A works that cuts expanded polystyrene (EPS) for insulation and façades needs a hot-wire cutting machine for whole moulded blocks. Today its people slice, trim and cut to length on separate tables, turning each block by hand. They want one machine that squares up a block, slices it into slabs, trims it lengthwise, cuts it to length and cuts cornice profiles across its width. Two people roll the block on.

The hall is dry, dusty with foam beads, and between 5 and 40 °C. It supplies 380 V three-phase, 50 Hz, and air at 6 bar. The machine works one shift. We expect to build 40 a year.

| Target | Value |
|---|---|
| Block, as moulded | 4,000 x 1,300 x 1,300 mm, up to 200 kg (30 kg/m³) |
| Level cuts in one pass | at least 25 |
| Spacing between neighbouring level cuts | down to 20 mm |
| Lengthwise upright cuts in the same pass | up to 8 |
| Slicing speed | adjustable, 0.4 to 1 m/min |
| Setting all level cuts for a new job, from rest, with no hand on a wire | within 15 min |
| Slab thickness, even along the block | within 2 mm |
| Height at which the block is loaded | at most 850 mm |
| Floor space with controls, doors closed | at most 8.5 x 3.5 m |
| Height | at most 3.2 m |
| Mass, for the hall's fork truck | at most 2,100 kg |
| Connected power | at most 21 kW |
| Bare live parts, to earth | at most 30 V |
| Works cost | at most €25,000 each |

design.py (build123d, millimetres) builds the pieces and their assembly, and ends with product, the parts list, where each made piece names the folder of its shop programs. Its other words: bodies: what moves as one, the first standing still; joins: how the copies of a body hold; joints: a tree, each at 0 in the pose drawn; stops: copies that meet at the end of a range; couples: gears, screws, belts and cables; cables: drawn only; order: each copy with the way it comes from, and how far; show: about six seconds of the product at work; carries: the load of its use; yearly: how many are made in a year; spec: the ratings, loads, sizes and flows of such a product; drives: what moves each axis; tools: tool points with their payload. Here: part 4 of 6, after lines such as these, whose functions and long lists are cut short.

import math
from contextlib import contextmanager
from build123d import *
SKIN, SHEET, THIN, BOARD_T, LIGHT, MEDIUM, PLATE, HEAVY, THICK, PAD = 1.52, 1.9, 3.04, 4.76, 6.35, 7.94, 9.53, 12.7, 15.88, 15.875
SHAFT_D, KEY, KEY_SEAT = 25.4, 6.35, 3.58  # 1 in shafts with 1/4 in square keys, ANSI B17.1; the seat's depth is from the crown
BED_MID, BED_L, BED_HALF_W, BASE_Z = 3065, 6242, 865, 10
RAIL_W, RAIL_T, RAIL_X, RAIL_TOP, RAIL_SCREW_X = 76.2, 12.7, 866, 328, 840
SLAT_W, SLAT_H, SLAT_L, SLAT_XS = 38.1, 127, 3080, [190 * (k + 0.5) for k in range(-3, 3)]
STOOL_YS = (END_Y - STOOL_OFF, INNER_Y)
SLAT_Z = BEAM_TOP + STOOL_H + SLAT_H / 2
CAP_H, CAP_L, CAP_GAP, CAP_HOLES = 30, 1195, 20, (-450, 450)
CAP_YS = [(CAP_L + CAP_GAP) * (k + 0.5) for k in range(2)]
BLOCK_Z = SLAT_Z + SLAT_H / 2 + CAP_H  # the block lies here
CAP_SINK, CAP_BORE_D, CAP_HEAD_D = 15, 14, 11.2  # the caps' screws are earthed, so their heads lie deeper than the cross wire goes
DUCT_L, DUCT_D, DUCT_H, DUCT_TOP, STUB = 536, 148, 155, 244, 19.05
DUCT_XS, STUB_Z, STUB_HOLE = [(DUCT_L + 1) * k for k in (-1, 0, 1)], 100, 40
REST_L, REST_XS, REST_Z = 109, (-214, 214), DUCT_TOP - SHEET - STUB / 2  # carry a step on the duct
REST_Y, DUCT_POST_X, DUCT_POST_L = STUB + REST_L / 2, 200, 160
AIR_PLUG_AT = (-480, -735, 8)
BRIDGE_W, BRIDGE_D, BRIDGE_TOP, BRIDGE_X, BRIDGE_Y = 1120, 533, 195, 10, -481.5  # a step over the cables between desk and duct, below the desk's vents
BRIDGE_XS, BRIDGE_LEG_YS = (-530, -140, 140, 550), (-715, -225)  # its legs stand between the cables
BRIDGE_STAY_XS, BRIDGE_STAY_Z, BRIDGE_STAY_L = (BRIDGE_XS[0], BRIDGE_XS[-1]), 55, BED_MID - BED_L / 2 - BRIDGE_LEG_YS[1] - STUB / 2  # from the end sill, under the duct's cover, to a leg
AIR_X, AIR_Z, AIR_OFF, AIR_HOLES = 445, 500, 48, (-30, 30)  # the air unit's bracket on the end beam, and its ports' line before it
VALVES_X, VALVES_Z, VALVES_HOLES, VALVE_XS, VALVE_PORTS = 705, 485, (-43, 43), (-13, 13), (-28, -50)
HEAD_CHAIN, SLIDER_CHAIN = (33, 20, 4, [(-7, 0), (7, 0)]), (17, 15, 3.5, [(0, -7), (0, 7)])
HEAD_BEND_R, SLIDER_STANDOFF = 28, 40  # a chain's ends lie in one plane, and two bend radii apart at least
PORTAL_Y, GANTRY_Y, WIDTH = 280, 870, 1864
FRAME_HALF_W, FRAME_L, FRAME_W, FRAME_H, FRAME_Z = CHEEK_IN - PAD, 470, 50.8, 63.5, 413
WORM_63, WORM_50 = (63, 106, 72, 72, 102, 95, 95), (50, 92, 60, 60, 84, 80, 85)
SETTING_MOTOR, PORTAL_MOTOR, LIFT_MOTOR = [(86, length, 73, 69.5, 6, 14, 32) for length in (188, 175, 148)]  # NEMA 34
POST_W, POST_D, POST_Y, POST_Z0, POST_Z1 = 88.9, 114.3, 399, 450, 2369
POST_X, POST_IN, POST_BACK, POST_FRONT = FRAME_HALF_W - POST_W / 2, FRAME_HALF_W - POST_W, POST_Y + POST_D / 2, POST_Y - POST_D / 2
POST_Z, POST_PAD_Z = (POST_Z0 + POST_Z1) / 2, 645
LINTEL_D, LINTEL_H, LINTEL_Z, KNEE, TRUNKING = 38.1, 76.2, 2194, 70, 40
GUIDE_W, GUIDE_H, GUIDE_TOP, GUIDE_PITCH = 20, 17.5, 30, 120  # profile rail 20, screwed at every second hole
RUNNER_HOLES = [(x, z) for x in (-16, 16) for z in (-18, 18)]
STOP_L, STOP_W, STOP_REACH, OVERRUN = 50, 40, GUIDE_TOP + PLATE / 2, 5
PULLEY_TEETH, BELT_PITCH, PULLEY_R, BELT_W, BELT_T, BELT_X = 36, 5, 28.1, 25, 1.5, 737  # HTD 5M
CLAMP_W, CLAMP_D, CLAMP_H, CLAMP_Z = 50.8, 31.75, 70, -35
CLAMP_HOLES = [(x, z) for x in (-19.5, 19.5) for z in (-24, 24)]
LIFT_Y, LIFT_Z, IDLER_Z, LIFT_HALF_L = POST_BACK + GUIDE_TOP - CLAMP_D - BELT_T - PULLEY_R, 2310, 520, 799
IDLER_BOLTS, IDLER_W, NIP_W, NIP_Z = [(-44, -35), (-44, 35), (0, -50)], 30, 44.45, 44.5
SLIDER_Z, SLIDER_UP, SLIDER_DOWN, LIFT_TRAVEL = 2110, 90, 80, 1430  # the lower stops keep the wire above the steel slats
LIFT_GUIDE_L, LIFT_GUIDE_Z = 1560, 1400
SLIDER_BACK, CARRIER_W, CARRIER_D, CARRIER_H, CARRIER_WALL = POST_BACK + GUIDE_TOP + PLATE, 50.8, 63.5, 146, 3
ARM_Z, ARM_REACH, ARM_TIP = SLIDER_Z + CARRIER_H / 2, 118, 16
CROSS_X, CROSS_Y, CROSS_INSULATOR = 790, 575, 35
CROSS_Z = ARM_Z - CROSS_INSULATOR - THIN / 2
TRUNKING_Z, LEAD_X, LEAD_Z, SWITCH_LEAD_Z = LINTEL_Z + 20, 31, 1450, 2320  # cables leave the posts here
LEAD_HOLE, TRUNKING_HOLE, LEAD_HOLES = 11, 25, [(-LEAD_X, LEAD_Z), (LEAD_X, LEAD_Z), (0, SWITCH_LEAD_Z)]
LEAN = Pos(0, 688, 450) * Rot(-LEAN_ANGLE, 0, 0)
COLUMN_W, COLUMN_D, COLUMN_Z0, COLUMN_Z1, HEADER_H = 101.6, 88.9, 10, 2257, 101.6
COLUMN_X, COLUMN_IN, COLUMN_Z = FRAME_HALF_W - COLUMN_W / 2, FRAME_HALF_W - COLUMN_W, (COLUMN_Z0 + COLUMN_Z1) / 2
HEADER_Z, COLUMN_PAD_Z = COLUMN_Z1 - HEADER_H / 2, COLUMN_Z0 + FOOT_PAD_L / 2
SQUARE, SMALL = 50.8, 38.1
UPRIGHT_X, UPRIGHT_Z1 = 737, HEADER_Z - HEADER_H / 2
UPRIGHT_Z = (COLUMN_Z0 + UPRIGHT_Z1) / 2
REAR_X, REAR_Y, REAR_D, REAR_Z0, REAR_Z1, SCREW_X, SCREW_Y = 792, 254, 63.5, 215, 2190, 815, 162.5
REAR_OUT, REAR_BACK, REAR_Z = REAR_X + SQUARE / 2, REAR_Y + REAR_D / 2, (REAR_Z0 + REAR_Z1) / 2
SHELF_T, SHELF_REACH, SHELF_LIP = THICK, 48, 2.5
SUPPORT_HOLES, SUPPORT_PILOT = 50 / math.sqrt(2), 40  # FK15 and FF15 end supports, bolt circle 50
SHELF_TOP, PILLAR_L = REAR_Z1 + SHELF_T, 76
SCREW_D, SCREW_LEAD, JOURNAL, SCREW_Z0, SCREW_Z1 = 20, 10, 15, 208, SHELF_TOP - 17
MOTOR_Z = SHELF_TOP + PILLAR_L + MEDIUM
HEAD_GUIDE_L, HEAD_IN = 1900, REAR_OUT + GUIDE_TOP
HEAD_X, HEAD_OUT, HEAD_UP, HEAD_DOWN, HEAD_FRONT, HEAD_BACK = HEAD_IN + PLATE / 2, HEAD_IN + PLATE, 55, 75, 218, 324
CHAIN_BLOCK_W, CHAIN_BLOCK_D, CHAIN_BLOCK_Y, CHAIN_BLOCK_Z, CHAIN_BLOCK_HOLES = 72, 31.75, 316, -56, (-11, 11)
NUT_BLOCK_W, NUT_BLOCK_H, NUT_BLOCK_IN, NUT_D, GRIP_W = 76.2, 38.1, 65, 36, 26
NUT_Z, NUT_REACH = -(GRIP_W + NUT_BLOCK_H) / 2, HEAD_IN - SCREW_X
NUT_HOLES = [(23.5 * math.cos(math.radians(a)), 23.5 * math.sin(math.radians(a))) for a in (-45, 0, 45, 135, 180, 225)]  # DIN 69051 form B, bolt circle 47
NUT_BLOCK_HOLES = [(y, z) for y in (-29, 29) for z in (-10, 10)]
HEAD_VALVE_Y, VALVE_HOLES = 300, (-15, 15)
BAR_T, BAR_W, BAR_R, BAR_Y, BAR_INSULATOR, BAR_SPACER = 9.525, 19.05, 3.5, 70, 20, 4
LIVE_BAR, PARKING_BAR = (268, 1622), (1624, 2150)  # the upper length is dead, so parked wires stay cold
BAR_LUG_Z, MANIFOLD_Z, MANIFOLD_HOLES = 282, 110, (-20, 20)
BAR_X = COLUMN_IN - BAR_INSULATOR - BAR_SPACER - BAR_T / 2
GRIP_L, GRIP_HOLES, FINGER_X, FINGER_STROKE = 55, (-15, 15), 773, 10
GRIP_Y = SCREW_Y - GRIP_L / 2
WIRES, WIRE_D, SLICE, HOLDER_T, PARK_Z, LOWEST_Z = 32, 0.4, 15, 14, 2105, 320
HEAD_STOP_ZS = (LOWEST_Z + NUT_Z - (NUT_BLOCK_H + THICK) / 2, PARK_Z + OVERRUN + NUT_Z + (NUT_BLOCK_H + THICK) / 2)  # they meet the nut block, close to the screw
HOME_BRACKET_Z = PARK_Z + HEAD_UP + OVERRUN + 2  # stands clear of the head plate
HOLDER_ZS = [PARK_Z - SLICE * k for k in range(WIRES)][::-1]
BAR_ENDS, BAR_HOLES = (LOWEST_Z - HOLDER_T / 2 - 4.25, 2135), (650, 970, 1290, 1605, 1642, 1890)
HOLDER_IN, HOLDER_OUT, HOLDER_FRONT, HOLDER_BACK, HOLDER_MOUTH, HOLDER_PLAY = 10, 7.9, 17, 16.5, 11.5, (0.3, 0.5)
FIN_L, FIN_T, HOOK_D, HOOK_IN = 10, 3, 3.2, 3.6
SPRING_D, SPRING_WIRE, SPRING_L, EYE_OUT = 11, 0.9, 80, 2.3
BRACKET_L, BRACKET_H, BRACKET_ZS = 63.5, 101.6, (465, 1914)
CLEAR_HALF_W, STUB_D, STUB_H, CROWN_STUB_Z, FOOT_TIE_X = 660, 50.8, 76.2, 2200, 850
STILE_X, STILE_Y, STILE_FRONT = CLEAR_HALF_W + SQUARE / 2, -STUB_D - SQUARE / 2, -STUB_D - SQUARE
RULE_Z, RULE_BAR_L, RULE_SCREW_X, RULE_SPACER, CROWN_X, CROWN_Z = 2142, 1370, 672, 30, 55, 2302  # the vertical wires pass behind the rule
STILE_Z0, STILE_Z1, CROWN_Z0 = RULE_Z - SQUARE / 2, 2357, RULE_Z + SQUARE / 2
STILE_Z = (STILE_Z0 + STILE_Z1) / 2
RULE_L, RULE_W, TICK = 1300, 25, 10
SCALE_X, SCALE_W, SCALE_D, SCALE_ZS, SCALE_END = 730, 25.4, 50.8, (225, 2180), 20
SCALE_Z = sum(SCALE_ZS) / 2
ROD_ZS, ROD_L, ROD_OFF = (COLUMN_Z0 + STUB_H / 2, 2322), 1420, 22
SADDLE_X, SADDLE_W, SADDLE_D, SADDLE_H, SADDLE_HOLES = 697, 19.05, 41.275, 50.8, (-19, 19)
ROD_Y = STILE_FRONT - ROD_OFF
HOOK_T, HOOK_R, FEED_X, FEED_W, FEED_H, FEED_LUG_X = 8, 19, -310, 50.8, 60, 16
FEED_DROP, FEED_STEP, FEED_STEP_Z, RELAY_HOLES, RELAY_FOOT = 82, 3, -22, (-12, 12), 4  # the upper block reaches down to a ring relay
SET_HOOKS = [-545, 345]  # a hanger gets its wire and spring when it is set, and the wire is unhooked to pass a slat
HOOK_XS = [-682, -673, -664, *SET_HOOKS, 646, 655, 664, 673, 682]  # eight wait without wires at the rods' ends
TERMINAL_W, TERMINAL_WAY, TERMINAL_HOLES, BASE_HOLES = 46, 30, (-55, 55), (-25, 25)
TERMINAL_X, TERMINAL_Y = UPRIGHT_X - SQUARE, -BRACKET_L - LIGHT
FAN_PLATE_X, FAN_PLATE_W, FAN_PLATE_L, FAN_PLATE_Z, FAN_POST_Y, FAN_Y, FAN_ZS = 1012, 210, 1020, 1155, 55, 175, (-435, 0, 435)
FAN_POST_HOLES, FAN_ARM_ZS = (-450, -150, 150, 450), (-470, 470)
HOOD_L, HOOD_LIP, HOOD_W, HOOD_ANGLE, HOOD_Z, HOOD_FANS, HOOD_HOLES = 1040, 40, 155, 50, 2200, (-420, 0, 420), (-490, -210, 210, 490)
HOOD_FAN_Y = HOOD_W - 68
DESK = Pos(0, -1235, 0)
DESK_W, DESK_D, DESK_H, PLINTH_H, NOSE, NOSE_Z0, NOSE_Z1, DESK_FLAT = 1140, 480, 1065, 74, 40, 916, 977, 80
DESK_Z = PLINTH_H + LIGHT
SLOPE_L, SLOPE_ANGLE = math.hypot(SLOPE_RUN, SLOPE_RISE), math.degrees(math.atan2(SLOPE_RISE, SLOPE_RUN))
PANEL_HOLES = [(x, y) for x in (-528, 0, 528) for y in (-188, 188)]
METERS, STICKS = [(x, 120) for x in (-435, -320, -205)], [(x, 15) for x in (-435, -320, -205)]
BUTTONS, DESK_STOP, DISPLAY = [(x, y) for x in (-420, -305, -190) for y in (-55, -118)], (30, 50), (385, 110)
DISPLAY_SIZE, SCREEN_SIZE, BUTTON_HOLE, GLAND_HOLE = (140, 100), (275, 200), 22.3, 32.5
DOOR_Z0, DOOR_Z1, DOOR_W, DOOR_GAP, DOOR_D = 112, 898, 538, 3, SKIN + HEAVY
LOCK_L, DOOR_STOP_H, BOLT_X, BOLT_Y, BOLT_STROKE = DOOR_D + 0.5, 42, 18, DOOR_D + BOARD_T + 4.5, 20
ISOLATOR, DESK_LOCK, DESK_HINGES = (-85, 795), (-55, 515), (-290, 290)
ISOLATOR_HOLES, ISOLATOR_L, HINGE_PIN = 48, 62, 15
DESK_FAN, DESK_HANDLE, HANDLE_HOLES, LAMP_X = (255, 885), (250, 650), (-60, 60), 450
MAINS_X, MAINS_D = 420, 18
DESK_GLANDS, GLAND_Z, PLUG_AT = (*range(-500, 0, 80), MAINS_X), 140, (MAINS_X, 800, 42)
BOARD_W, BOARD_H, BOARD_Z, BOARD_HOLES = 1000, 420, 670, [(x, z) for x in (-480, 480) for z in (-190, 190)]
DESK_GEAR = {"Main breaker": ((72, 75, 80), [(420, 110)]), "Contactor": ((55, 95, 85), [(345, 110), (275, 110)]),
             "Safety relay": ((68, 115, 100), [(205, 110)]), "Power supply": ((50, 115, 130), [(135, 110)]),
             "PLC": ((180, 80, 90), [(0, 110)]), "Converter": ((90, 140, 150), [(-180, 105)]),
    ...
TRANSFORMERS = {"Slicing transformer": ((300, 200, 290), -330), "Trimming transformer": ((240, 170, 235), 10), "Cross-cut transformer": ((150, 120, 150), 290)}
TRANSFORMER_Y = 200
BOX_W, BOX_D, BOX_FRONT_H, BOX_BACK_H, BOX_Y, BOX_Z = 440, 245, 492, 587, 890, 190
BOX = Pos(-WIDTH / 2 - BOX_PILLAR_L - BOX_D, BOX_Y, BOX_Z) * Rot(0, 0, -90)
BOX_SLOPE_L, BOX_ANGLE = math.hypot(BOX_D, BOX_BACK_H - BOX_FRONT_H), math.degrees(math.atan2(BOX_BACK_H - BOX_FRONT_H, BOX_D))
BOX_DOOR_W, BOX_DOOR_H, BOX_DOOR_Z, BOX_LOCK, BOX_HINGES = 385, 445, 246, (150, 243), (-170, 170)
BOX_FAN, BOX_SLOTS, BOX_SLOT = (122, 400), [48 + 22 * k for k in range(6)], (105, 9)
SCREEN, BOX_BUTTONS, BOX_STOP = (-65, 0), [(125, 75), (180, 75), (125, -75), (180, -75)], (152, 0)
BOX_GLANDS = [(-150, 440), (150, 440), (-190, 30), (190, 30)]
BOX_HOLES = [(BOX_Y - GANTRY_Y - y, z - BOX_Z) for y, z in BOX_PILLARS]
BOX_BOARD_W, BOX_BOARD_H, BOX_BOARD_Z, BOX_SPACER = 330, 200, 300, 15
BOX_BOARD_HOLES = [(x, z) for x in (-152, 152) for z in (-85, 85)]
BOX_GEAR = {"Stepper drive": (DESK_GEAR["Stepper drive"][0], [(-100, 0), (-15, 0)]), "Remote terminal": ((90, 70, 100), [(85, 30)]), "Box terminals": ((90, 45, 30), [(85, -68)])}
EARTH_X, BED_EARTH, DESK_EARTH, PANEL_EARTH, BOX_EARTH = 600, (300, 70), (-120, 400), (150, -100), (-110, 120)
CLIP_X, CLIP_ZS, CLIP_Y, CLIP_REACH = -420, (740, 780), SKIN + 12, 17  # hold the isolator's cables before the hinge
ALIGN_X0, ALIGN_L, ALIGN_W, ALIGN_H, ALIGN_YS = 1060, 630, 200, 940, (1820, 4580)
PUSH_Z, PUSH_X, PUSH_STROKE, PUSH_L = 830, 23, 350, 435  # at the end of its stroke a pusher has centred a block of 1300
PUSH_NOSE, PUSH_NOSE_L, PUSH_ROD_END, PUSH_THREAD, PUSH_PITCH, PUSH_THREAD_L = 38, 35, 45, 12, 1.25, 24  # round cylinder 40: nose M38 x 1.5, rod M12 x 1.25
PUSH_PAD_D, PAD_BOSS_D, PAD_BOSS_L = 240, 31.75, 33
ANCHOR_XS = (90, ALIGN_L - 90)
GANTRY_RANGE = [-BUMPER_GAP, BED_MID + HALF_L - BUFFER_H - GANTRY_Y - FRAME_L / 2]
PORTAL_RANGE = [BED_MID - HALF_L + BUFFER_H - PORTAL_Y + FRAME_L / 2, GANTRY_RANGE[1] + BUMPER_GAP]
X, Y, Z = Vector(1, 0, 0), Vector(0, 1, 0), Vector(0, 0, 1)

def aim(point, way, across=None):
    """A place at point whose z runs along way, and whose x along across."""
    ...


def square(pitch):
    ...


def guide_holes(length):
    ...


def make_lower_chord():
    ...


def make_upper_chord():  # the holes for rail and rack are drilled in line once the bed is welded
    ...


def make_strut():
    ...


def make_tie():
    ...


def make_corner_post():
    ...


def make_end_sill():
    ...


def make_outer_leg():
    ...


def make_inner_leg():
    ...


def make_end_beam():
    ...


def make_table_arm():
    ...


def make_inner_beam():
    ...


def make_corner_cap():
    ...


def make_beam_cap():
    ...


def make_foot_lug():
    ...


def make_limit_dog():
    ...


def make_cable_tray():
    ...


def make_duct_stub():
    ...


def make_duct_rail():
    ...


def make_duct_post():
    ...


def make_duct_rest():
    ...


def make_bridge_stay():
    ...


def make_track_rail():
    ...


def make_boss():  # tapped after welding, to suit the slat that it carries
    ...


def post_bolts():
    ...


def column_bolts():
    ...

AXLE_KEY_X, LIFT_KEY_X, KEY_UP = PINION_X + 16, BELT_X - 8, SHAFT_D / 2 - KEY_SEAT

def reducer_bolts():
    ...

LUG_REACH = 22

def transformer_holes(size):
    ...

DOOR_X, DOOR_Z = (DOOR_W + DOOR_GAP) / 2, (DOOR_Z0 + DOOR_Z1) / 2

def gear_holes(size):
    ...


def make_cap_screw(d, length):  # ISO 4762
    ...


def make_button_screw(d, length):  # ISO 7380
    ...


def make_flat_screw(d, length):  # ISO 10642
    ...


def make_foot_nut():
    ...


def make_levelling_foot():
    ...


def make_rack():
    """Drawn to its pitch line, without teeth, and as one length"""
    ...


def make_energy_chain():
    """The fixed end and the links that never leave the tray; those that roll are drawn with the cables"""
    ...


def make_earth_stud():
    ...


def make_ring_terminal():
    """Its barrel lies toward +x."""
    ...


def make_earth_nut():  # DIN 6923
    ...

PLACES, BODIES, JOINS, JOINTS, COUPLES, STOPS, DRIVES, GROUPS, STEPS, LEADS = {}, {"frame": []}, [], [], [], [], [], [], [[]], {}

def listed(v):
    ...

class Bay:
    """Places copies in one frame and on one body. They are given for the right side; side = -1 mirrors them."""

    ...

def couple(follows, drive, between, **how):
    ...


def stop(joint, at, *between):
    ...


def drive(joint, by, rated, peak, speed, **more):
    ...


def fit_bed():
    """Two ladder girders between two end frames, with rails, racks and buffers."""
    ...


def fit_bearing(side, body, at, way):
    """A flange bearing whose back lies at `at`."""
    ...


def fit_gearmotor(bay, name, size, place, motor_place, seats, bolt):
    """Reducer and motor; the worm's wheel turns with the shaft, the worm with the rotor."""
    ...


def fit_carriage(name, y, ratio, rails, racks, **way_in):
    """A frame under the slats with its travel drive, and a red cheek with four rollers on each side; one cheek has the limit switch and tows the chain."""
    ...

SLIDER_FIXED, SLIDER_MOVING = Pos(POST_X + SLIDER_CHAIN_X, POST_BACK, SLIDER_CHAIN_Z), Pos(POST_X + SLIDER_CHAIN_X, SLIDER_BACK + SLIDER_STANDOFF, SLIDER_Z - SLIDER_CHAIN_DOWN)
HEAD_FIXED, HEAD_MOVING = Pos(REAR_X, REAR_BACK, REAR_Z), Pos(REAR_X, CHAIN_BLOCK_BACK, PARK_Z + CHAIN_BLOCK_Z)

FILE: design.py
def fit_portal():
    """Two posts with a shaft between them that lifts the cross wire by two belts."""
    bay = Bay(body="portal")
    lintel_y, pad_x = POST_FRONT + LINTEL_D / 2, POST_IN - HEAVY
    top = SLIDER_Z + SLIDER_UP + OVERRUN
    with bay.group("portal", Z, 500):
        lintel = bay.put("Lintel", Pos(0, lintel_y, LINTEL_Z))
        bay.put("Reducer plate", Pos(WORM_50[1] / 2 + MEDIUM / 2, LIFT_Y, LIFT_Z), Y, weld=[lintel])
        for side in bay.sides():
            post = side.put("Portal post", Pos(POST_X, POST_Y, POST_Z), X, weld=[lintel])
            side.put("Knee", Pos(POST_IN, lintel_y, LINTEL_Z - LINTEL_H / 2), -Y, even="y", weld=[post, lintel])
            side.put("Post cap", Pos(POST_X, POST_Y, POST_Z1), weld=[post])
            side.put("Foot pad", Pos(FRAME_HALF_W + PAD / 2, POST_Y, POST_PAD_Z), X, weld=[post])
            side.put("Bearing pad", Pos(POST_IN - HEAVY / 2, LIFT_Y, LIFT_Z), -X, weld=[post])
            ends = side.put("End stop", [Pos(POST_X, POST_BACK, z) for z in (SLIDER_Z - SLIDER_DOWN - LIFT_TRAVEL - THICK / 2, top + THICK / 2)], Y, weld=[post])
            side.screw("Small grommet", [(POST_X + x, POST_BACK, z) for x, z in LEAD_HOLES], Y, 10)
            side.screw("Large grommet", [(POST_X, POST_FRONT, TRUNKING_Z)], -Y, 10)
        shaft, key_z, pulleys, bolts = bay.on("lift shaft"), LIFT_Z + KEY_UP, {}, {}
        with bay.group("lift drive", Z, 300):
            shaft.put("Lift shaft", Pos(0, LIFT_Y, LIFT_Z))
            shaft.put("Long key", Pos(0, LIFT_Y, key_z), Z, 10)
            with bay.group("lift gearmotor", -X, 900):
                seats = [(a, b, -10) for a, b in square(LIFT_MOTOR[3])]
                motor = fit_gearmotor(bay, "lift", 30, aim((0, LIFT_Y, LIFT_Z), X, Z), aim((0, LIFT_Y - WORM_50[5], LIFT_Z + WORM_50[0]), Y, X), seats, "Cap screw M6x20")
            for side in shaft.sides():
                side.put("Key", Pos(LIFT_KEY_X, LIFT_Y, key_z), Z, 10)
                pulleys[side.side] = side.put("Lift pulley", aim((BELT_X, LIFT_Y, LIFT_Z), X, Z), X, 120, even="y")
                side.screw("Set screw M6x8", [(BELT_X - 22, LIFT_Y, LIFT_Z - SHAFT_D / 2 - 8)], -Z)
                bolts[side.side] = fit_bearing(side.on("portal"), shaft.body, (pad_x, LIFT_Y, LIFT_Z), -X)
        bay.screw("Cap screw M8x20", [(WORM_50[1] / 2 + MEDIUM, LIFT_Y + a, LIFT_Z + b) for a, b in reducer_bolts()], X)
        for side in bay.sides():
            side.screw("Cap screw M10x25", bolts[side.side], -X, 250)
            idler, slider = side.named("idler"), side.on("lift")
            with side.group(side.named("idler plate"), -X, 100):
                plate = side.put("Idler plate", Pos(POST_IN - LIGHT / 2, LIFT_Y, IDLER_Z))
                side.put("Idler axle", aim((POST_IN - LIGHT, LIFT_Y, IDLER_Z), -X), -X, weld=[plate])
                side.put("Nip bar", Pos(POST_IN - LIGHT, LIFT_Y, IDLER_Z + NIP_Z), -X, even="y", weld=[plate])
            side.screw("Cap screw M5x12", [(POST_IN - LIGHT, LIFT_Y + y, IDLER_Z + z) for y, z in IDLER_BOLTS], -X)
            _, wheel = side.unit([("Idler bearing", "portal"), ("Idler pulley", idler)], aim((BELT_X, LIFT_Y, IDLER_Z), X, Z), -X, 50)
            side.screw("Idler washer", [(BELT_X - IDLER_W / 2 - 1, LIFT_Y, IDLER_Z)], -X, 10)
            side.screw("Cap screw M6x12", [(BELT_X - IDLER_W / 2 - 2.6, LIFT_Y, IDLER_Z)], -X)
            belt = side.put("Lift belt", Pos(BELT_X, LIFT_Y, (LIFT_Z + IDLER_Z) / 2), in_place="wound")
            side.unit([("Lift guide", "portal"), ("Lift runner", "lift", Pos(POST_X, POST_BACK, SLIDER_Z))], Pos(POST_X, POST_BACK, LIFT_GUIDE_Z), Y, 60)
            side.screw("Cap screw M5x16", [(POST_X, POST_BACK + 9, LIFT_GUIDE_Z + z) for z in guide_holes(LIFT_GUIDE_L)], Y)
            side.chain("Slider chain", SLIDER_CHAIN, SLIDER_FIXED)
            plate = slider.put("Slider plate", Pos(POST_X, SLIDER_BACK - PLATE / 2, SLIDER_Z), Y, 60, even="y")
            with side.group(side.named("carrier"), Y, 60):
                carrier = slider.put("Carrier", Pos(POST_X, SLIDER_BACK + CARRIER_D / 2, SLIDER_Z))
                slider.put("Carrier cap", aim((POST_X, SLIDER_BACK + CARRIER_D / 2, SLIDER_Z - CARRIER_H / 2), -Z), -Z, weld=[carrier])
                slider.put("Carrier arm", Pos(POST_X, SLIDER_BACK, ARM_Z + THICK / 2), even="z", weld=[carrier])
            slider.screw("Cap screw M5x20", [(POST_X + x, SLIDER_BACK + CARRIER_WALL, SLIDER_Z + z) for x, z in RUNNER_HOLES], Y, 90)
            clamp = slider.put("Clamp block", Pos(BELT_X, SLIDER_BACK - PLATE - CLAMP_D / 2, SLIDER_Z + CLAMP_Z), -X, 70)
            slider.put("Clamp plate", Pos(BELT_X, LIFT_Y + PULLEY_R - MEDIUM / 2, SLIDER_Z + CLAMP_Z), -X, 70)
            slider.screw("Cap screw M5x50", [(BELT_X + x, SLIDER_BACK, SLIDER_Z + CLAMP_Z + z) for x, z in CLAMP_HOLES], Y)
            slider.screw("Chain standoff", [(SLIDER_MOVING * Pos(x, -SLIDER_STANDOFF, z)).position for x, z in SLIDER_CHAIN[3]], Y, 10)
            slider.chain("Slider chain end", SLIDER_CHAIN, SLIDER_MOVING)
            slider.screw("Wire insulator", [(CROSS_X, CROSS_Y, ARM_Z)], -Z, 10)
            lug = slider.put("Wire lug", aim((CROSS_X, CROSS_Y, CROSS_Z), -Y), -Z, 20, even="y")
            slider.lead(side.named("slider"), aim((CROSS_X, CROSS_Y, CROSS_Z - THIN / 2), -Z), "Cap screw M5x12")
            bay.joint(idler, "hinge", (side.side * BELT_X, LIFT_Y, IDLER_Z), X)
            couple(idler, "lift shaft", [pulleys[side.side], wheel], belt=belt)
        JOINS.append([slider.put("Wire spring", aim((CROSS_X - LUG_REACH - EYE_OUT, CROSS_Y, CROSS_Z), -X, Z), in_place="opened"), lug, "linked"])
        bay.put("Proximity switch", Pos(POST_X, POST_BACK + STOP_REACH, top + 1), Z, 20)
        bay.screw("Switch nut", [(POST_X, POST_BACK + STOP_REACH, top + THICK)], Z, 60)
        bay.put("Trunking", Pos(0, POST_FRONT - TRUNKING / 2, TRUNKING_Z), -Y, glue=[lintel])
    for side in bay.sides():
        side.screw("Cheek screw M10x25", [(WIDTH / 2, PORTAL_Y + y, z) for y, z in post_bolts()], X)
    bay.joint("lift", "slide", (POST_X, POST_BACK + GUIDE_TOP, SLIDER_Z), Z, range=[-LIFT_TRAVEL, OVERRUN])
    couple("lift shaft", "lift", [pulleys[-1], clamp], belt=belt, ratio=360 / (PULLEY_TEETH * BELT_PITCH))
    stop("lift", -LIFT_TRAVEL, plate, ends[0])
    stop("lift", OVERRUN, plate, ends[1])
    drive("lift", motor, 1400, 2800, 120)


def fit_setting_axis(side, ends):
    """Motor, ball screw and guide of one wire-setting head, and the head with its finger."""
    name, turning, finger = side.named("head"), side.on(side.named("screw")), side.named("finger")
    head, nut_z, grip_z = side.on(name), PARK_Z + NUT_Z - NUT_BLOCK_H / 2, PARK_Z + GRIP_W / 2
    about = lambda points, z: [(SCREW_X + x, SCREW_Y + y, z) for x, y in points]
    side.put("Short pillar", [Pos(p) for p in about(square(SETTING_MOTOR[3]), SHELF_TOP)], Z, 20)
    side.screw("Cap screw M6x25", about(square(SETTING_MOTOR[3]), REAR_Z1), -Z, 150, then=[X * 250])
    facing = lambda z: Pos(REAR_OUT, REAR_Y, z) * Rot(0, 0, -90)
    side.unit([("Head guide", "gantry"), ("Head runner", name, facing(PARK_Z))], facing(REAR_Z), X, 100)
    side.screw("Cap screw M5x16", [(REAR_OUT + 9, REAR_Y, REAR_Z + z) for z in guide_holes(HEAD_GUIDE_L)], X, 300)
    with side.group(side.named("ball screw"), -Z, 40, then=[X * 300]):
        screw, nut = side.unit([("Ball screw", turning.body), ("Ball nut", name, Pos(SCREW_X, SCREW_Y, nut_z))], Pos(SCREW_X, SCREW_Y, SCREW_Z1), Z)
        nut_block = head.put("Nut block", Pos(SCREW_X, SCREW_Y, PARK_Z + NUT_Z), Z, 250, even="y")
        head.screw("Cap screw M6x20", about(NUT_HOLES, nut_z - 10), -Z)
        with side.group(side.named("gripper"), Z, 60):
            cylinder = side.unit([("Grip cylinder", name), ("Grip rod", finger)], aim((FINGER_X, GRIP_Y, PARK_Z), -Y, Z), Z)
            side.on(finger).screw("Finger", [(FINGER_X, GRIP_Y - 5, PARK_Z)], -Y, 12)
        head.screw("Cap screw M4x35", [(FINGER_X + x, SCREW_Y, grip_z) for x in GRIP_HOLES], Z)
    side.unit([("Fixed support", "gantry"), ("Fixed rings", turning.body)], Pos(SCREW_X, SCREW_Y, SHELF_TOP), Z, 110)
    side.screw("Cap screw M5x25", about(square(SUPPORT_HOLES), SHELF_TOP + 15), Z)
    turning.screw("Screw lock nut", about([(0, 0)], SHELF_TOP + 16), Z)
    side.unit([("Floating support", "gantry"), ("Floating rings", turning.body)], aim((SCREW_X, SCREW_Y, REAR_Z0 - SHELF_T), -Z), -Z, 30)
    side.screw("Cap screw M5x20", about(square(SUPPORT_HOLES), REAR_Z0 - SHELF_T - 9), -Z)
    with side.group(side.named("head plate"), X, 80):
        head.put("Head plate", Pos(HEAD_X, REAR_Y, PARK_Z))
        head.put("Chain block", Pos(HEAD_IN, CHAIN_BLOCK_Y, PARK_Z + CHAIN_BLOCK_Z), -X, 40, even="z")
        head.screw("Cap screw M5x20", [(HEAD_OUT, CHAIN_BLOCK_Y, PARK_Z + CHAIN_BLOCK_Z + z) for z in CHAIN_BLOCK_HOLES], X)
        head.put("Air valve", aim((HEAD_OUT, HEAD_VALVE_Y, PARK_Z), X, -Y), X, 40)
        head.screw("Cap screw M4x30", [(HEAD_OUT + 22, HEAD_VALVE_Y, PARK_Z + z) for z in VALVE_HOLES], X)
    head.screw("Cap screw M5x16", [(HEAD_OUT, REAR_Y + y, PARK_Z + z) for y, z in RUNNER_HOLES], X)
    head.screw("Cap screw M6x20", [(HEAD_OUT, SCREW_Y + y, PARK_Z + NUT_Z + z) for y, z in NUT_BLOCK_HOLES], X)
    side.chain("Head chain", HEAD_CHAIN, HEAD_FIXED)
    head.chain("Head chain end", HEAD_CHAIN, HEAD_MOVING)
    turning.put("Coupling", aim((SCREW_X, SCREW_Y, SCREW_Z1 + 68), Z, -X), Z, 60, even="y")
    side.put("Motor plate", Pos(SCREW_X, SCREW_Y, MOTOR_Z - MEDIUM), Z, 30)
    flange, socket_inward = [aim((SCREW_X, SCREW_Y, MOTOR_Z), -Z, across) for across in (-X, Y * -side.side)]
    motor = side.unit([("Setting motor", "gantry", socket_inward), ("Setting rotor", turning.body)], flange, Z, 60, even="y")
    side.screw("Cap screw M6x30", about(square(SETTING_MOTOR[3]), MOTOR_Z + 10), Z)
    turning.screw("Set screw M5x10", [(SCREW_X + 16, SCREW_Y, SCREW_Z1 + 57), (SCREW_X + 17, SCREW_Y, SCREW_Z1 + 79)], X)
    side.put("Proximity switch", Pos(HEAD_X, REAR_Y, PARK_Z + HEAD_UP + OVERRUN + 1), Z, 20)
    side.screw("Switch nut", [(HEAD_X, REAR_Y, HOME_BRACKET_Z + THICK)], Z, 90)
    side.joint(name, "slide", (HEAD_X, REAR_Y, PARK_Z), Z, range=[LOWEST_Z - PARK_Z, OVERRUN])
    side.joint(turning.body, "hinge", (SCREW_X, SCREW_Y, SCREW_Z1), Z)
    head.joint(finger, "slide", (FINGER_X, GRIP_Y, PARK_Z), -Y, range=[0, FINGER_STROKE])
    couple(turning.body, name, [screw, nut], ratio=-360 / SCREW_LEAD, unit=True)
    for at, end in zip((LOWEST_Z - PARK_Z, OVERRUN), ends):
        stop(name, at, nut_block, end)
    for at in (0, FINGER_STROKE):
        stop(finger, at, *cylinder)
    drive(name, motor, 2400, 4800, 100)  # half and all of 8.5 N m on a lead of 10, at 90%; while the finger is out, the current is cut to 150 N
    drive(finger, cylinder, 150, 188, 100)


SET_WIRES = 3
HOOK_X, HOOK_Z = BAR_X - HOLDER_IN - FIN_L, ROD_ZS[1] - HOOK_R - FIN_L


def holder_body(side, k):
    return side.named(f"holder {k + 1}") if k < SET_WIRES else "gantry"


def fit_holders(side):
    """A live contact bar under a dead parking bar, on insulators, with 32 holders; those on the left carry the springs."""
    face, holders, plungers = BAR_X - BAR_T / 2, [], []
    for piece, x in (("Bar insulator", COLUMN_IN), ("Bar spacer", COLUMN_IN - BAR_INSULATOR)):
        side.screw(piece, [(x, BAR_Y, z) for z in BAR_ENDS + BAR_HOLES], -X, 250, then=[Y * 400])
    bar, _ = [side.put(piece, Pos(BAR_X, BAR_Y, 0), -X, 60, even="y") for piece in ("Contact bar", "Parking bar")]
    side.screw("Flat screw M5x20", [(face, BAR_Y, z) for z in BAR_HOLES], -X)
    for k, z in list(enumerate(HOLDER_ZS))[::-1]:  # from below, where they also come off for a change
        holder = side.on(holder_body(side, k))
        with side.group(side.named(f"holder {k + 1}"), -Z, z - LIVE_BAR[0] + HOLDER_T):
            holders.insert(0, holder.put("Wire holder", Pos(BAR_X, BAR_Y, z), even="z"))
            plungers.insert(0, *holder.screw("Spring plunger", [(BAR_X, BAR_Y - BAR_W / 2, z)], -Y, 16))
    ends = side.screw("Cap screw M5x20", [(face, BAR_Y, z) for z in BAR_ENDS], -X)
    side.lead(side.named("bar"), aim((face, BAR_Y, BAR_LUG_Z), -X, -Z), "Cap screw M8x12", "Cable lug")
    if side.side < 0:
        springs = [side.copy("Wire spring", aim((HOOK_X - EYE_OUT, BAR_Y, z), -X), "x", holder_body(side, k)) for k, z in enumerate(HOLDER_ZS)]
        side.step(springs, Z, 0, in_place="opened")
        JOINS.extend([spring, holder, "linked"] for spring, holder in zip(springs, holders))
    lowest = {holder_body(side, k): LOWEST_Z + k * HOLDER_T - HOLDER_ZS[k] for k in range(SET_WIRES)}
    for k, (name, low) in enumerate(lowest.items()):
        after = {"after": dict(list(lowest.items())[:k])} if k else {}
        side.joint(name, "slide", (BAR_X, BAR_Y, HOLDER_ZS[k]), Z, range=[low, SLICE - HOLDER_T], holds_by=[plungers[k], bar], **after)
        stop(name, low, holders[k], holders[k - 1] if k else ends[0])
        stop(name, SLICE - HOLDER_T, holders[k], holders[k + 1])


def hanger_body(level, x):
    return f"{level} hanger {SET_HOOKS.index(x) + 1}" if x in SET_HOOKS else "gantry"


def fit_hanger_rod(bay, z, way):
    """A live rod in insulating saddles, with the ten hangers of the vertical wires; way is away from the block."""
    saddles = (SADDLE_X, -SADDLE_X)
    pieces = [(x, "Rod saddle") for x in saddles] + [(x, "Wire hanger") for x in HOOK_XS] + [(FEED_X, "Feed block" if way > 0 else "Feed clamp")]
    level, on_rod, screws = "upper" if way > 0 else "lower", {}, {}
    with bay.group(level + " rod", -Y, 120):
        rod = bay.put("Hanger rod", Pos(0, ROD_Y, z))
        for x, piece in sorted(pieces, key=lambda p: abs(p[0])):
            place = aim((x, ROD_Y, z), X * -way, -Y) if piece == "Wire hanger" else aim((x, ROD_Y, z), Z * way)
            on_rod[x] = bay.on(hanger_body(level, x)).put(piece, place if piece != "Rod saddle" else Pos(x, ROD_Y, z), X if x > 0 else -X, ROD_L / 2 - abs(x) + 30)
        for x in HOOK_XS:
            screws[x], = bay.on(hanger_body(level, x)).screw("Cap screw M4x8", [(x, ROD_Y, z + way * (SHAFT_D / 2 + 8))], Z * way)
        bay.lead(level + " rod", aim((FEED_X + FEED_LUG_X, ROD_Y, z + way * FEED_H / 2), Z * way), "Cap screw M6x10")
        bay.screw("Cap screw M6x20", [(FEED_X, ROD_Y, z + way * (SHAFT_D / 2 + 20))], Z * way)
        bay.screw("Set screw M5x10", [(x, ROD_Y - SHAFT_D / 2 - 10, z) for x in saddles], -Y)
        if way > 0:
            bay.put("Current relay", Pos(FEED_X, ROD_Y, z - FEED_DROP), -Z, 60)
            bay.screw("Cap screw M4x12", [(FEED_X + x, ROD_Y, z - FEED_DROP - RELAY_FOOT) for x in RELAY_HOLES], -Z)
    bay.screw("Cap screw M5x50", [(x, STILE_FRONT - SADDLE_D, z + dz) for x in saddles for dz in SADDLE_HOLES], -Y)
    if way > 0:
        for x in SET_HOOKS:
            spring = bay.on(hanger_body(level, x)).put("Wire spring", aim((x, ROD_Y, HOOK_Z - EYE_OUT), -Z, Y), in_place="opened")
            JOINS.append([spring, on_rod[x], "linked"])
    pieces, widths = sorted(pieces), {"Rod saddle": SADDLE_W, "Wire hanger": HOOK_T, "Feed clamp": FEED_W, "Feed block": FEED_W}
    for before, (x, _), after in zip(pieces, pieces[1:], pieces[2:]):
        if x in SET_HOOKS:
            ends = {at - x - math.copysign(HOOK_T + widths[piece], at - x) / 2: on_rod[at] for at, piece in (before, after)}
            bay.joint(hanger_body(level, x), "slide", (x, ROD_Y, z), X, range=list(ends), holds_by=[screws[x], rod])
            for at, neighbour in ends.items():
                stop(hanger_body(level, x), at, on_rod[x], neighbour)


LOWER_BASE, UPPER_BASE = [aim((TERMINAL_X, TERMINAL_Y, z), -Y) for z in BRACKET_ZS]


def fit_terminals(side, face):
    """A covered terminal block on its insulating base."""
    out, on_base = Plane(face).z_dir, face * Pos(0, 0, HEAVY)
    side.put("Terminal base", face, out, 40)
    side.screw("Flat screw M5x20", [(on_base * Pos(0, y, 0)).position for y in BASE_HOLES], out)
    terminals = side.put("Heater terminals", on_base, out, 40)
    side.screw("Cap screw M5x16", [(on_base * Pos(0, y, 4)).position for y in TERMINAL_HOLES], out)
    JOINS.append([side.put("Terminal cover", on_base, out, 40), terminals, "snap"])

def fit_gantry():
    """The leaning portal: an upright inside each column and a setting axis behind it, and the rods of the vertical wires in front."""
    bay, ends, stiles, feet = Bay(LEAN, "gantry"), {}, [], []
    with Bay().group("gantry", Z, 600):
        header = bay.put("Header", Pos(0, COLUMN_D / 2, HEADER_Z))
        for side in bay.sides():
            column = side.put(side.named("column").capitalize(), Pos(COLUMN_X, COLUMN_D / 2, COLUMN_Z), X, weld=[header])
            side.put("Column cap", Pos(COLUMN_X, COLUMN_D / 2, COLUMN_Z1), weld=[column])
            side.put("Foot pad", Pos(FRAME_HALF_W + PAD / 2, COLUMN_D / 2, COLUMN_PAD_Z), X, weld=[column])
            upright = side.put("Upright", Pos(UPRIGHT_X, SQUARE / 2, UPRIGHT_Z), -Y, weld=[header])
            side.put("Scale stay", aim((SCALE_X, SQUARE, SCALE_ZS[0]), Y), Y, weld=[upright])
            for z in BRACKET_ZS:
                bracket = side.put("Terminal bracket", Pos(UPRIGHT_X, -BRACKET_L / 2, z), -Y, weld=[upright])
                side.put("Bracket end", aim((TERMINAL_X, -BRACKET_L, z), -Y), -Y, even="y", weld=[bracket])
            tie = side.put("Frame bracket", Pos((CLEAR_HALF_W + FOOT_TIE_X) / 2, -STUB_D / 2, ROD_ZS[0]), -Y, weld=[column, upright])
            feet.append(side.put("Saddle post", Pos(STILE_X, STILE_Y, ROD_ZS[0]), -Y, even="z", weld=[tie]))
            stub = side.put("Crown stub", Pos(STILE_X, -STUB_D / 2, CROWN_STUB_Z), -Y, weld=[header])
            stiles.append(side.put(side.named("stile").capitalize(), Pos(STILE_X, STILE_Y, STILE_Z), -Y, weld=[stub]))
            side.put("Square cap", Pos(STILE_X, STILE_Y, STILE_Z1), weld=stiles[-1:])
            shelves = side.put("Screw shelf", [Pos(SCREW_X, SCREW_Y, z) for z in (REAR_Z0 - SHELF_T / 2, REAR_Z1 + SHELF_T / 2)], Y, even="z", weld=[column])
            post = side.put("Rear post", Pos(REAR_X, REAR_Y, REAR_Z), Y, even="z", weld=shelves)
            ends[side.side] = side.put("End stop", [Pos(COLUMN_IN + STOP_W / 2, COLUMN_D, z) for z in HEAD_STOP_ZS], Y, 40, weld=[column])
            side.put("End stop", Pos(REAR_OUT, REAR_Y, HOME_BRACKET_Z + THICK / 2) * Rot(0, 0, -90), X, 40, weld=[post])
            arms = side.put("Fan arm", [Pos((FAN_PLATE_X - SQUARE + FRAME_HALF_W) / 2, FAN_POST_Y, FAN_PLATE_Z + z) for z in FAN_ARM_ZS], X, weld=[column])
            side.put("Fan post", Pos(FAN_PLATE_X - SQUARE / 2, FAN_POST_Y, FAN_PLATE_Z), X, even="y", weld=arms)
        rails = [bay.put("Frame rail", Pos(0, STILE_Y, z), -Y, weld=posts) for z, posts in ((COLUMN_Z0 + SQUARE / 2, feet), (RULE_Z, stiles))]
        for side, stile in zip(bay.sides(), stiles):
            post = side.put("Crown post", Pos(CROWN_X, STILE_Y, (CROWN_Z0 + STILE_Z1) / 2), weld=rails[1:])
            side.put("Square cap", Pos(CROWN_X, STILE_Y, STILE_Z1), weld=[post])
            side.put("Crown rail", Pos((CLEAR_HALF_W + CROWN_X + SQUARE / 2) / 2, STILE_Y, CROWN_Z), -Y, weld=[post, stile])
        for side in bay.sides():
            fit_holders(side)
            fit_setting_axis(side, ends[side.side])
            with side.group(side.named("scale"), Y, 250):
                scale = side.put("Scale bar", Pos(SCALE_X, COLUMN_D + SCALE_D / 2, SCALE_Z))
                side.put("Rule", aim((SCALE_X - SCALE_W / 2, COLUMN_D + SCALE_D / 2, LOWEST_Z - SLICE + RULE_L / 2), -X, Z), -X, 20, glue=[scale])
            side.screw("Cap screw M4x8", [(SCALE_X, COLUMN_D + 2, z) for z in SCALE_ZS], Y, 100)
            for face in (LOWER_BASE, UPPER_BASE):
                fit_terminals(side, face)
            with side.group(side.named("fans"), X, 100):
                side.put("Fan plate", Pos(FAN_PLATE_X + SHEET / 2, FAN_POST_Y, FAN_PLATE_Z))
                for z in FAN_ZS:
                    side.fan(aim((FAN_PLATE_X + SHEET, FAN_Y, FAN_PLATE_Z + z), X), SHEET, open_back=True)
            side.screw("Button screw M4x8", [(FAN_PLATE_X + SHEET, FAN_POST_Y, FAN_PLATE_Z + z) for z in FAN_POST_HOLES], X)
        left = bay.sides()[1]
        left.put("Air manifold", aim((COLUMN_X, COLUMN_D, MANIFOLD_Z), Y), Y, 40)
        left.screw("Cap screw M4x25", [(COLUMN_X + x, COLUMN_D + 20, MANIFOLD_Z) for x in MANIFOLD_HOLES], Y)
        rule_y = STILE_FRONT - RULE_SPACER - SMALL
        bay.screw("Rule spacer", [(x, STILE_FRONT, RULE_Z) for x in (-RULE_SCREW_X, RULE_SCREW_X)], -Y)
        bar = bay.put("Rule bar", Pos(0, rule_y + SMALL / 2, RULE_Z), -Y)
        bay.screw("Cap screw M5x40", [(x, rule_y + SMALL - 2, RULE_Z) for x in (-RULE_SCREW_X, RULE_SCREW_X)], -Y, 80)
        bay.put("Rule", aim((0, rule_y, RULE_Z), -Y), -Y, 20, glue=[bar])
        for z, way in zip(ROD_ZS, (-1, 1)):
            fit_hanger_rod(bay, z, way)
        hood = aim((0, COLUMN_D, HOOD_Z), Y)
        with bay.group("fan hood", Y, 100):
            bay.put("Fan hood", hood)
            for x in HOOD_FANS:
                bay.fan(hood * Rot(HOOD_ANGLE, 0, 0) * Pos(x, HOOD_FAN_Y, 0) * Rot(180, 0, 0), SHEET, open_back=True)
        bay.screw("Button screw M4x8", [(x, COLUMN_D + SHEET, HOOD_Z + HOOD_LIP - 12) for x in HOOD_HOLES], Y)
    for side in Bay(body="gantry").sides():
        side.screw("Cheek screw M10x25", [(WIDTH / 2, GANTRY_Y + y, z) for y, z in column_bolts()], X)


def fit_table():
    """The slats are threaded through both portals; then the duct and the air supply go on the front end."""
    bed = Bay(Pos(0, BED_MID, 0))
    for n, x in enumerate(SLAT_XS):
        halves, slats = [Pos(x, 0, SLAT_Z) * Rot(0, 0, turn) for turn in (0, 180)], []
        with bed.group(f"slat {n + 1}", path=[[0, 0, 20], [0, -6500, 0]]):
            for half in halves:
                slats.append(bed.put("Slat", half * Pos(0, SLAT_L / 2, 0), weld=slats[:1]))
                bed.put("Slat end", half * aim((0, SLAT_L, 0), Y), weld=slats[-1:])
            for half, slat in zip(halves, slats):
                nuts = bed.put("Rivet nut", [half * Pos(0, at + y, SLAT_H / 2) for at in CAP_YS for y in CAP_HOLES], Z, 20)
                JOINS.extend([nut, slat, "crimp"] for nut in nuts)
                bed.put("Slat cap", [half * Pos(0, at, (SLAT_H + CAP_H) / 2) for at in CAP_YS])
            bed.screw("Flat screw M5x30", [(x, s * (at + y), BLOCK_Z - CAP_SINK) for s in (1, -1) for at in CAP_YS for y in CAP_HOLES], Z)
    bed.screw("Cap screw M8x16", [(x, s * y, SLAT_Z - SLAT_H / 2 + 3) for x in SLAT_XS for s in (1, -1) for y in STOOL_YS], Z, 200, then=[-Y * 600])
    front = Bay(Pos(0, BED_MID - BED_L / 2, 0))
    for at in DUCT_XS:
        front.put("Duct cover", aim((at, -DUCT_D, DUCT_TOP), Y, -X), -Y, 200)
        front.screw("Button screw M5x12", [(at, -DUCT_D, STUB_Z)], -Y)
        front.screw("Button screw M5x12", [(at + x, y - REST_Y, DUCT_TOP) for x in REST_XS for y in (-STUB_HOLE, STUB_HOLE)], Z)
    front.unit([(piece, "frame") for piece in ("Air unit", "Filter bowl", "Oiler bowl", "Regulator knob", "Air gauge", "Dump coil")], Pos(AIR_X, 0, AIR_Z), -Y)
    front.screw("Cap screw M4x10", [(AIR_X, -4, AIR_Z + z) for z in AIR_HOLES], -Y, 120)
    front.unit([("Valve block", "frame"), *[("Valve coil", "frame", Pos(VALVES_X + x, 0, VALVES_Z)) for x in VALVE_XS]], Pos(VALVES_X, 0, VALVES_Z), -Y)
    front.screw("Cap screw M4x10", [(VALVES_X + x, -4, VALVES_Z) for x in VALVES_HOLES], -Y, 140)
    Bay().put("Air plug", aim(AIR_PLUG_AT, X))


def fit_board(bay, name, piece, back, gear):
    with bay.group(name, -Y, 520):
        bay.put(piece, back)
        for unit, (size, places) in gear.items():
            bay.put(unit, [back * Pos(x, -BOARD_T, z) for x, z in places], -Y, 30)
            bay.screw("Cap screw M4x8", [(back * Pos(x + a, -BOARD_T - 4, z + b)).position for x, z in places for a, b in gear_holes(size)], -Y)


def fit_door(bay, name, piece, x, z, w, hand, hinges, frame, lock=None, isolator=None, after=None):
    """A door on two weld-on hinges, at its left edge for hand = -1.

    The hinges are welded with the door bare, before coating, and the door is lifted off for the wiring; here they come last
    """
    door, pin_x, after = bay.on(name), x + hand * (w + DOOR_GAP) / 2, after or {}
    tongue_first = {"turn": {"at": bay.point(x + w / 2, DOOR_D, 0), "axis": listed(Z), "angle": 10}, "path": bay.path((-45, -10, 0), -Y * 300)}
    with bay.group(name, -Y, 100, **(tongue_first if lock else {})):
        leaf = door.put(piece, aim((x, 0, z), Y, -X))
        door.earth(name, aim((x + hand * (w / 2 - 50), SKIN, z + hinges[1] + 20), Y, -Z), leaf)
        if isolator:
            for piece, out, weld in (("Clip stud", 0, [leaf]), ("Cable clip", 3, []), ("Clip nut", 4, [])):
                door.put(piece, [aim((CLIP_X, SKIN + out, at - CLIP_REACH), Y) for at in CLIP_ZS], Y, 20, weld=weld)
            face = aim((isolator[0], 0, isolator[1]), -Y)
            door.put("Isolator", face * Pos(0, 0, -SKIN), Y, 40)
            door.unit([("Isolator plate", name), ("Isolator knob", name)], face, -Y, 30)
            door.screw("Button screw M4x20", [(face * Pos(a, b, 10)).position for a, b in square(ISOLATOR_HOLES)], -Y)
        if lock:
            face, handle = aim((lock[0], 0, lock[1]), -Y), bay.on(name + " lock")
            door.fitting([("Door lock", name), ("Lock handle", handle.body)], face)
            handle.put("Lock tongue", face, Y, 20)
            handle.screw("Cap screw M6x12", [(lock[0], LOCK_L + 3.1, lock[1])], Y)
    for dz in hinges:
        hinge = "Right hinge" if hand > 0 else "Hinge"
        fixed, moving = bay.unit([(hinge + " leaf", bay.body), (hinge + " knuckle", name)], aim((pin_x, 0, z + dz), -Y, X * -hand), -Y, 30)
        JOINS.extend([[fixed, frame, "weld"], [moving, leaf, "weld"]])
    if lock:
        after = {**after, name + " lock": 90}
    else:  # spring bolts hold this leaf, and the other's lock catches behind it
        for end, edge, way in (("lower", DOOR_Z0, Z), ("upper", DOOR_Z1, -Z)):
            bolt, place = end + " door bolt", aim((BOLT_X, BOLT_Y, edge), way, X * way.Z)
            parts = [door.copy("Bolt case", place), door.copy("Door bolt", place, body=bolt)]
            door.step(parts, Y, 25, then=[way * 60, -X * 150, -Y * 200])
            JOINS.append([parts[0], leaf, "weld"])
            door.joint(bolt, "slide", place.position, way, range=[0, BOLT_STROKE], holds_by=parts)
            for at in (0, BOLT_STROKE):
                stop(bolt, at, *parts)
            after = {**after, bolt: BOLT_STROKE}
    bay.joint(name, "hinge", (pin_x, -5, z), Z * hand, range=[0, 195], holds_by="hand", after=after)
    if lock:
        door.joint(name + " lock", "hinge", (lock[0], 0, lock[1]), -Y, holds_by="hand")  # its quarter-turn stop is inside the unit


def fit_side_box():  # both cabinets are welded and coated before anything is screwed in
    bay = Bay(BOX, "gantry")
    tilt = Pos(0, BOX_D / 2, (BOX_FRONT_H + BOX_BACK_H) / 2) * Rot(BOX_ANGLE, 0, 0)
    with bay.group("side box", -Y, 200):
        floor = bay.put("Box floor", Pos())
        bay.earth("box", Pos(*BOX_EARTH, 0), floor)
        shell = bay.put("Box shell", aim((0, BOX_D, 0), -Y), weld=[floor])
        bay.put("Door stop", Pos(0, DOOR_D, 0), weld=[floor])
        bay.put("Box brace", aim((0, BOX_D - SKIN, 0), -Y), -Y, 40, weld=[shell])
        with bay.group("box front", -Y):
            front = bay.put("Box front", Pos())
            bay.put("Keeper block", aim((BOX_DOOR_W / 2 + DOOR_GAP + 8, SKIN + HEAVY / 2, BOX_LOCK[1]), X, Z), Y, weld=[front])
        JOINS.extend([front, other, "weld"] for other in (shell, floor))
        bay.put("Box top", tilt, weld=[shell])
        out = -Y * 300  # through the doorway
        bay.screen("Touch screen", tilt * Pos(*SCREEN, SKIN), SCREEN_SIZE, then=[(30, 0, -200), out])
        for piece, at in [("Push button", at) for at in BOX_BUTTONS] + [("Stop button", BOX_STOP)]:
            bay.fitting([(piece, "gantry")], tilt * Pos(*at, SKIN), then=[(-40, 0, -200), out])
        for x, z in BOX_GLANDS:
            bay.fitting([("Gland", "gantry")], aim((x, BOX_D, z), Y), "Gland nut", then=[(-x, 0, BOX_DOOR_Z - z), out])
        bay.put("Board spacer", [aim((x, BOX_D - SKIN, BOX_BOARD_Z + z), -Y) for x, z in BOX_BOARD_HOLES], -Y, 30)
        bay.screw("Button screw M4x8", [(x, BOX_D, BOX_BOARD_Z + z) for x, z in BOX_BOARD_HOLES], Y)
        fit_board(bay, "box board", "Box board", Pos(0, BOX_D - SKIN - BOX_SPACER, BOX_BOARD_Z), BOX_GEAR)
        bay.screw("Cap screw M4x10", [(x, BOX_D - SKIN - BOX_SPACER - BOARD_T, BOX_BOARD_Z + z) for x, z in BOX_BOARD_HOLES], -Y)
        bay.fan(aim((BOX_W / 2, *BOX_FAN), X), SKIN)
    bay.screw("Cap screw M8x20", [(x, BOX_D - SKIN - BOARD_T, z) for x, z in BOX_HOLES], -Y)
    fit_door(bay, "box door", "Box door", 0, BOX_DOOR_Z, BOX_DOOR_W, -1, BOX_HINGES, front, BOX_LOCK)


def fit_desk():
    bay = Bay(DESK)
    slope = Pos(0, DESK_D - DESK_FLAT, DESK_H) * Rot(SLOPE_ANGLE, 0, 0)
    panel, back = slope * Pos(0, -SLOPE_L / 2, 0), DESK_D - SKIN
    with bay.group("desk"):
        half, turned = aim((DESK_W / 2, 0, PLINTH_H / 2), Y, Z), Pos(0, DESK_D, 0) * Rot(0, 0, 180)
        plinths = [bay.put("Plinth", half)]
        plinths.append(bay.put("Plinth", turned * half, weld=plinths))
        floor = bay.put("Desk floor", Pos(0, 0, PLINTH_H), weld=plinths)
        bay.earth("desk", Pos(*DESK_EARTH, DESK_Z), floor)
        shell = bay.put("Desk shell", aim((0, DESK_D, 0), -Y), weld=[floor])
        bay.put("Door stop", Pos(0, DOOR_D, DESK_Z), weld=[floor])
        front = bay.put("Desk front", Pos(), weld=[shell, floor])
        keeper = bay.put("Keeper block", Pos(0, SKIN + HEAVY / 2, NOSE_Z0 - 7), Y, 40, weld=[front])
        bay.put("Door stop", Pos(0, DOOR_D, DOOR_Z0 + DOOR_Z1 - DESK_Z - DOOR_STOP_H), Y, 40, weld=[keeper])
        bay.put("Desk top", slope * Rot(180, 0, 0), weld=[shell, front])
        for x in DESK_GLANDS:
            bay.fitting([("Mains gland" if x == MAINS_X else "Gland", "frame")], aim((x, DESK_D, GLAND_Z), Y), "Gland nut", then=[Z * 300, -Y * 550])
        for piece, (size, at) in TRANSFORMERS.items():
            bay.put(piece, Pos(at, TRANSFORMER_Y, DESK_Z), path=[[0, 0, 60], [0, -500, 0]])
            bay.screw("Cap screw M6x10", [(at + x, TRANSFORMER_Y + y, DESK_Z + 4) for x, y in transformer_holes(size)], Z)
        for side in bay.sides():
            side.fan(aim((DESK_W / 2, *DESK_FAN), X), SKIN, then=[(-60, 0, -200), -Y * 450])
            side.put("Handle", aim((DESK_W / 2, *DESK_HANDLE), X), X, 40)
            side.screw("Button screw M5x12", [(DESK_W / 2 - SKIN, DESK_HANDLE[0] + y, DESK_HANDLE[1]) for y in HANDLE_HOLES], -X, 100, then=[-Y * 450])
        lamp = Pos(LAMP_X, DESK_D - DESK_FLAT / 2, DESK_H)
        bay.fitting([("Lamp stand", "frame"), *[(colour + " lamp", "frame", lamp * Pos(0, 0, 180 + 38 * k)) for k, colour in enumerate(("Green", "Amber", "Red"))]], lamp)
        bay.put("Short pillar", [aim((x, back, BOARD_Z + z), -Y) for x, z in BOARD_HOLES], -Y, 30)
        bay.screw("Button screw M6x12", [(x, DESK_D, BOARD_Z + z) for x, z in BOARD_HOLES], Y)
        fit_board(bay, "desk board", "Desk board", Pos(0, back - PILLAR_L, BOARD_Z), DESK_GEAR)
        bay.screw("Cap screw M6x12", [(x, back - PILLAR_L - BOARD_T, BOARD_Z + z) for x, z in BOARD_HOLES], -Y)
        with bay.group("desk panel", Plane(panel).z_dir, 100):
            bay.earth("panel", panel * Pos(*PANEL_EARTH, 0) * Rot(180, 0, 0), bay.put("Desk panel", panel))
            bay.screen("Desk display", panel * Pos(*DISPLAY, SKIN), DISPLAY_SIZE)
            for piece, places in (("Voltmeter", METERS), ("Joystick", STICKS), ("Push button", BUTTONS), ("Stop button", [DESK_STOP])):
                for at in places:
                    bay.fitting([(piece, "frame")], panel * Pos(*at, SKIN))
        bay.screw("Panel screw", [(panel * Pos(*at, SKIN)).position for at in PANEL_HOLES], Plane(panel).z_dir, 12)
        fit_door(bay, "right door", "Right door", DOOR_X, DOOR_Z, DOOR_W, 1, DESK_HINGES, front, after={"left door lock": 90, "left door": 90})
        fit_door(bay, "left door", "Left door", -DOOR_X, DOOR_Z, DOOR_W, -1, DESK_HINGES, front, DESK_LOCK, ISOLATOR)
    bay.put("Mains plug", aim(PLUG_AT, X))


def fit_aligner(name, y):
    """A yellow frame beside the bed, whose cylinder pushes the block square."""
    bay, xs, ys = Bay(Pos(ALIGN_X0, y, 0)), (SQUARE / 2, ALIGN_L - SQUARE / 2), [s * (ALIGN_W - SQUARE) / 2 for s in (1, -1)]
    with bay.group(name + " frame"):
        low = [bay.put("Aligner rail", Pos(ALIGN_L / 2, ys[0], SQUARE / 2))]
        ties = bay.put("Aligner tie", [Pos(x, 0, SQUARE / 2) for x in xs], weld=low)
        low.append(bay.put("Aligner rail", Pos(ALIGN_L / 2, ys[1], SQUARE / 2), weld=ties))
        bay.put("Anchor lug", [Pos(x, 0, 0) for x in ANCHOR_XS], weld=low)
        posts = [bay.put("Aligner post", [Pos(x, at, ALIGN_H / 2) for x in xs], weld=[rail]) for at, rail in zip(ys, low)]
        bay.put("Aligner tie", Pos(xs[1], 0, ALIGN_H / 2 + 40), X, weld=[pair[1] for pair in posts])
        high = [bay.put("Aligner rail", Pos(ALIGN_L / 2, at, ALIGN_H - SQUARE / 2), weld=pair) for at, pair in zip(ys, posts)]
        bay.put("Aligner tie", [Pos(x, 0, ALIGN_H - SQUARE / 2) for x in xs], weld=high)
        bay.put("Cylinder plate", Pos(PUSH_X - MEDIUM / 2, 0, PUSH_Z), -X, weld=[pair[0] for pair in posts])
        cylinder = bay.unit([("Push cylinder", "frame"), ("Push rod", name)], aim((PUSH_X, 0, PUSH_Z), -X), X, 700)
        bay.screw("Cylinder nut", [(PUSH_X - MEDIUM, 0, PUSH_Z)], -X, 70)
        with bay.group(name + " pad", -X, PUSH_THREAD_L + 5):
            boss = bay.on(name).put("Pad boss", aim((PUSH_X - PUSH_ROD_END, 0, PUSH_Z), -X))
            bay.on(name).put("Push pad", aim((PUSH_X - PUSH_ROD_END - PAD_BOSS_L, 0, PUSH_Z), -X), -X, weld=[boss])
    bay.joint(name, "slide", (0, 0, PUSH_Z), -X, range=[0, PUSH_STROKE])
    for at in (0, PUSH_STROKE):
        stop(name, at, *cylinder)
    drive(name, cylinder, 630, 754, 200)  # at 5 and 6 bar; the throttles set the speed


def fit_bridge():
    """It stands over the cables, screwed to the bed's stays, and is lifted off to reach them."""
    bay, under = Bay(), BRIDGE_TOP - LIGHT - STUB
    with bay.group("bridge"):
        plate = bay.put("Bridge plate", Pos(BRIDGE_X, BRIDGE_Y, BRIDGE_TOP - LIGHT))
        bars = bay.put("Bridge bar", [Pos(x, BRIDGE_Y, under + STUB / 2) for x in BRIDGE_XS], -Z, weld=[plate])
        for x, bar in zip(BRIDGE_XS, bars):
            bay.put("Bridge leg", [Pos(x, y, under / 2) for y in BRIDGE_LEG_YS], -Z, weld=[bar])
    bay.screw("Cap screw M6x30", [(x, BRIDGE_LEG_YS[1] - STUB / 2, BRIDGE_STAY_Z) for x in BRIDGE_STAY_XS], -Y)


def fit_machine():
    rails, racks, buffers = fit_bed()
    Bay().joint("gantry", "slide", (0, GANTRY_Y, RAIL_TOP), Y, range=GANTRY_RANGE)
    Bay().joint("portal", "slide", (0, PORTAL_Y, RAIL_TOP), Y, range=PORTAL_RANGE, after={"gantry": GANTRY_RANGE[1]})
    stepper, portal_front, _, bumpers = fit_carriage("portal", PORTAL_Y, 10, rails, racks, path=[[0, 560, 0], [0, 0, 500]])
    motor, gantry_front, gantry_rear, _ = fit_carriage("gantry", GANTRY_Y, 100, rails, racks)
    stop("gantry", GANTRY_RANGE[0], gantry_front, bumpers[0])
    stop("gantry", GANTRY_RANGE[1], gantry_rear, buffers[1][0])
    stop("portal", PORTAL_RANGE[0], portal_front, buffers[0][0])
    stop("portal", PORTAL_RANGE[1], bumpers[0], gantry_front)
    drive("gantry", motor, 3900, 3900, 44)  # the reducer's 118 N m on pinions of 60, at which its clutch slips; slackened, it lets the gantry be pushed back
    drive("portal", stepper, 1500, 3000, 180)  # half and all of 12 N m, 10:1 at 75%
    fit_portal()
    fit_gantry()
    fit_table()
    fit_side_box()
    fit_desk()
    for name, y in zip(("front pusher", "rear pusher"), ALIGN_YS):
        fit_aligner(name, y)
    fit_bridge()


fit_machine()


def copies(name, part):
    return [place * part for place in PLACES[name]]


if __name__ == "__main__":
    assembly = Compound(children=[
        *copies("End sill", make_end_sill()),  # End sill
        *copies("Corner post", make_corner_post()),  # Corner post
        *copies("Lower chord", make_lower_chord()),  # Lower chord
        *copies("Tie", make_tie()),  # Tie
        *copies("Strut", make_strut()),  # Strut
        *copies("Upper chord", make_upper_chord()),  # Upper chord
        *copies("Foot lug", make_foot_lug()),  # Foot lug
        *copies("Cable tray", make_cable_tray()),  # Cable tray
        *copies("Limit dog", make_limit_dog()),  # Limit dog
        *copies("Corner cap", make_corner_cap()),  # Corner cap
        *copies("Outer leg", make_outer_leg()),  # Outer leg
        *copies("Inner leg", make_inner_leg()),  # Inner leg
        *copies("End beam", make_end_beam()),  # End beam
        *copies("Table arm", make_table_arm()),  # Table arm
        *copies("Inner beam", make_inner_beam()),  # Inner beam
        *copies("Beam cap", make_beam_cap()),  # Beam cap
        *copies("Boss", make_boss()),  # Boss
        *copies("Duct rail", make_duct_rail()),  # Duct rail
        *copies("Duct stub", make_duct_stub()),  # Duct stub
        *copies("Duct post", make_duct_post()),  # Duct post
        *copies("Duct rest", make_duct_rest()),  # Duct rest
        *copies("Bridge stay", make_bridge_stay()),  # Bridge stay
        *copies("Earth stud", make_earth_stud()),  # Earth stud
        *copies("Ring terminal", make_ring_terminal()),  # Ring terminal
        *copies("Earth nut", make_earth_nut()),  # Earth nut
        *copies("Levelling foot", make_levelling_foot()),  # Levelling foot
        *copies("Foot nut", make_foot_nut()),  # Foot nut
        *copies("Portal chain", make_energy_chain()),  # Portal chain
        *copies("Button screw M4x8", make_button_screw(4, 8)),  # Button screw M4x8
        *copies("Track rail", make_track_rail()),  # Track rail
        *copies("Flat screw M6x20", make_flat_screw(6, 20)),  # Flat screw M6x20
        *copies("Rack", make_rack()),  # Rack
        *copies("Cap screw M6x25", make_cap_screw(6, 25)),  # Cap screw M6x25
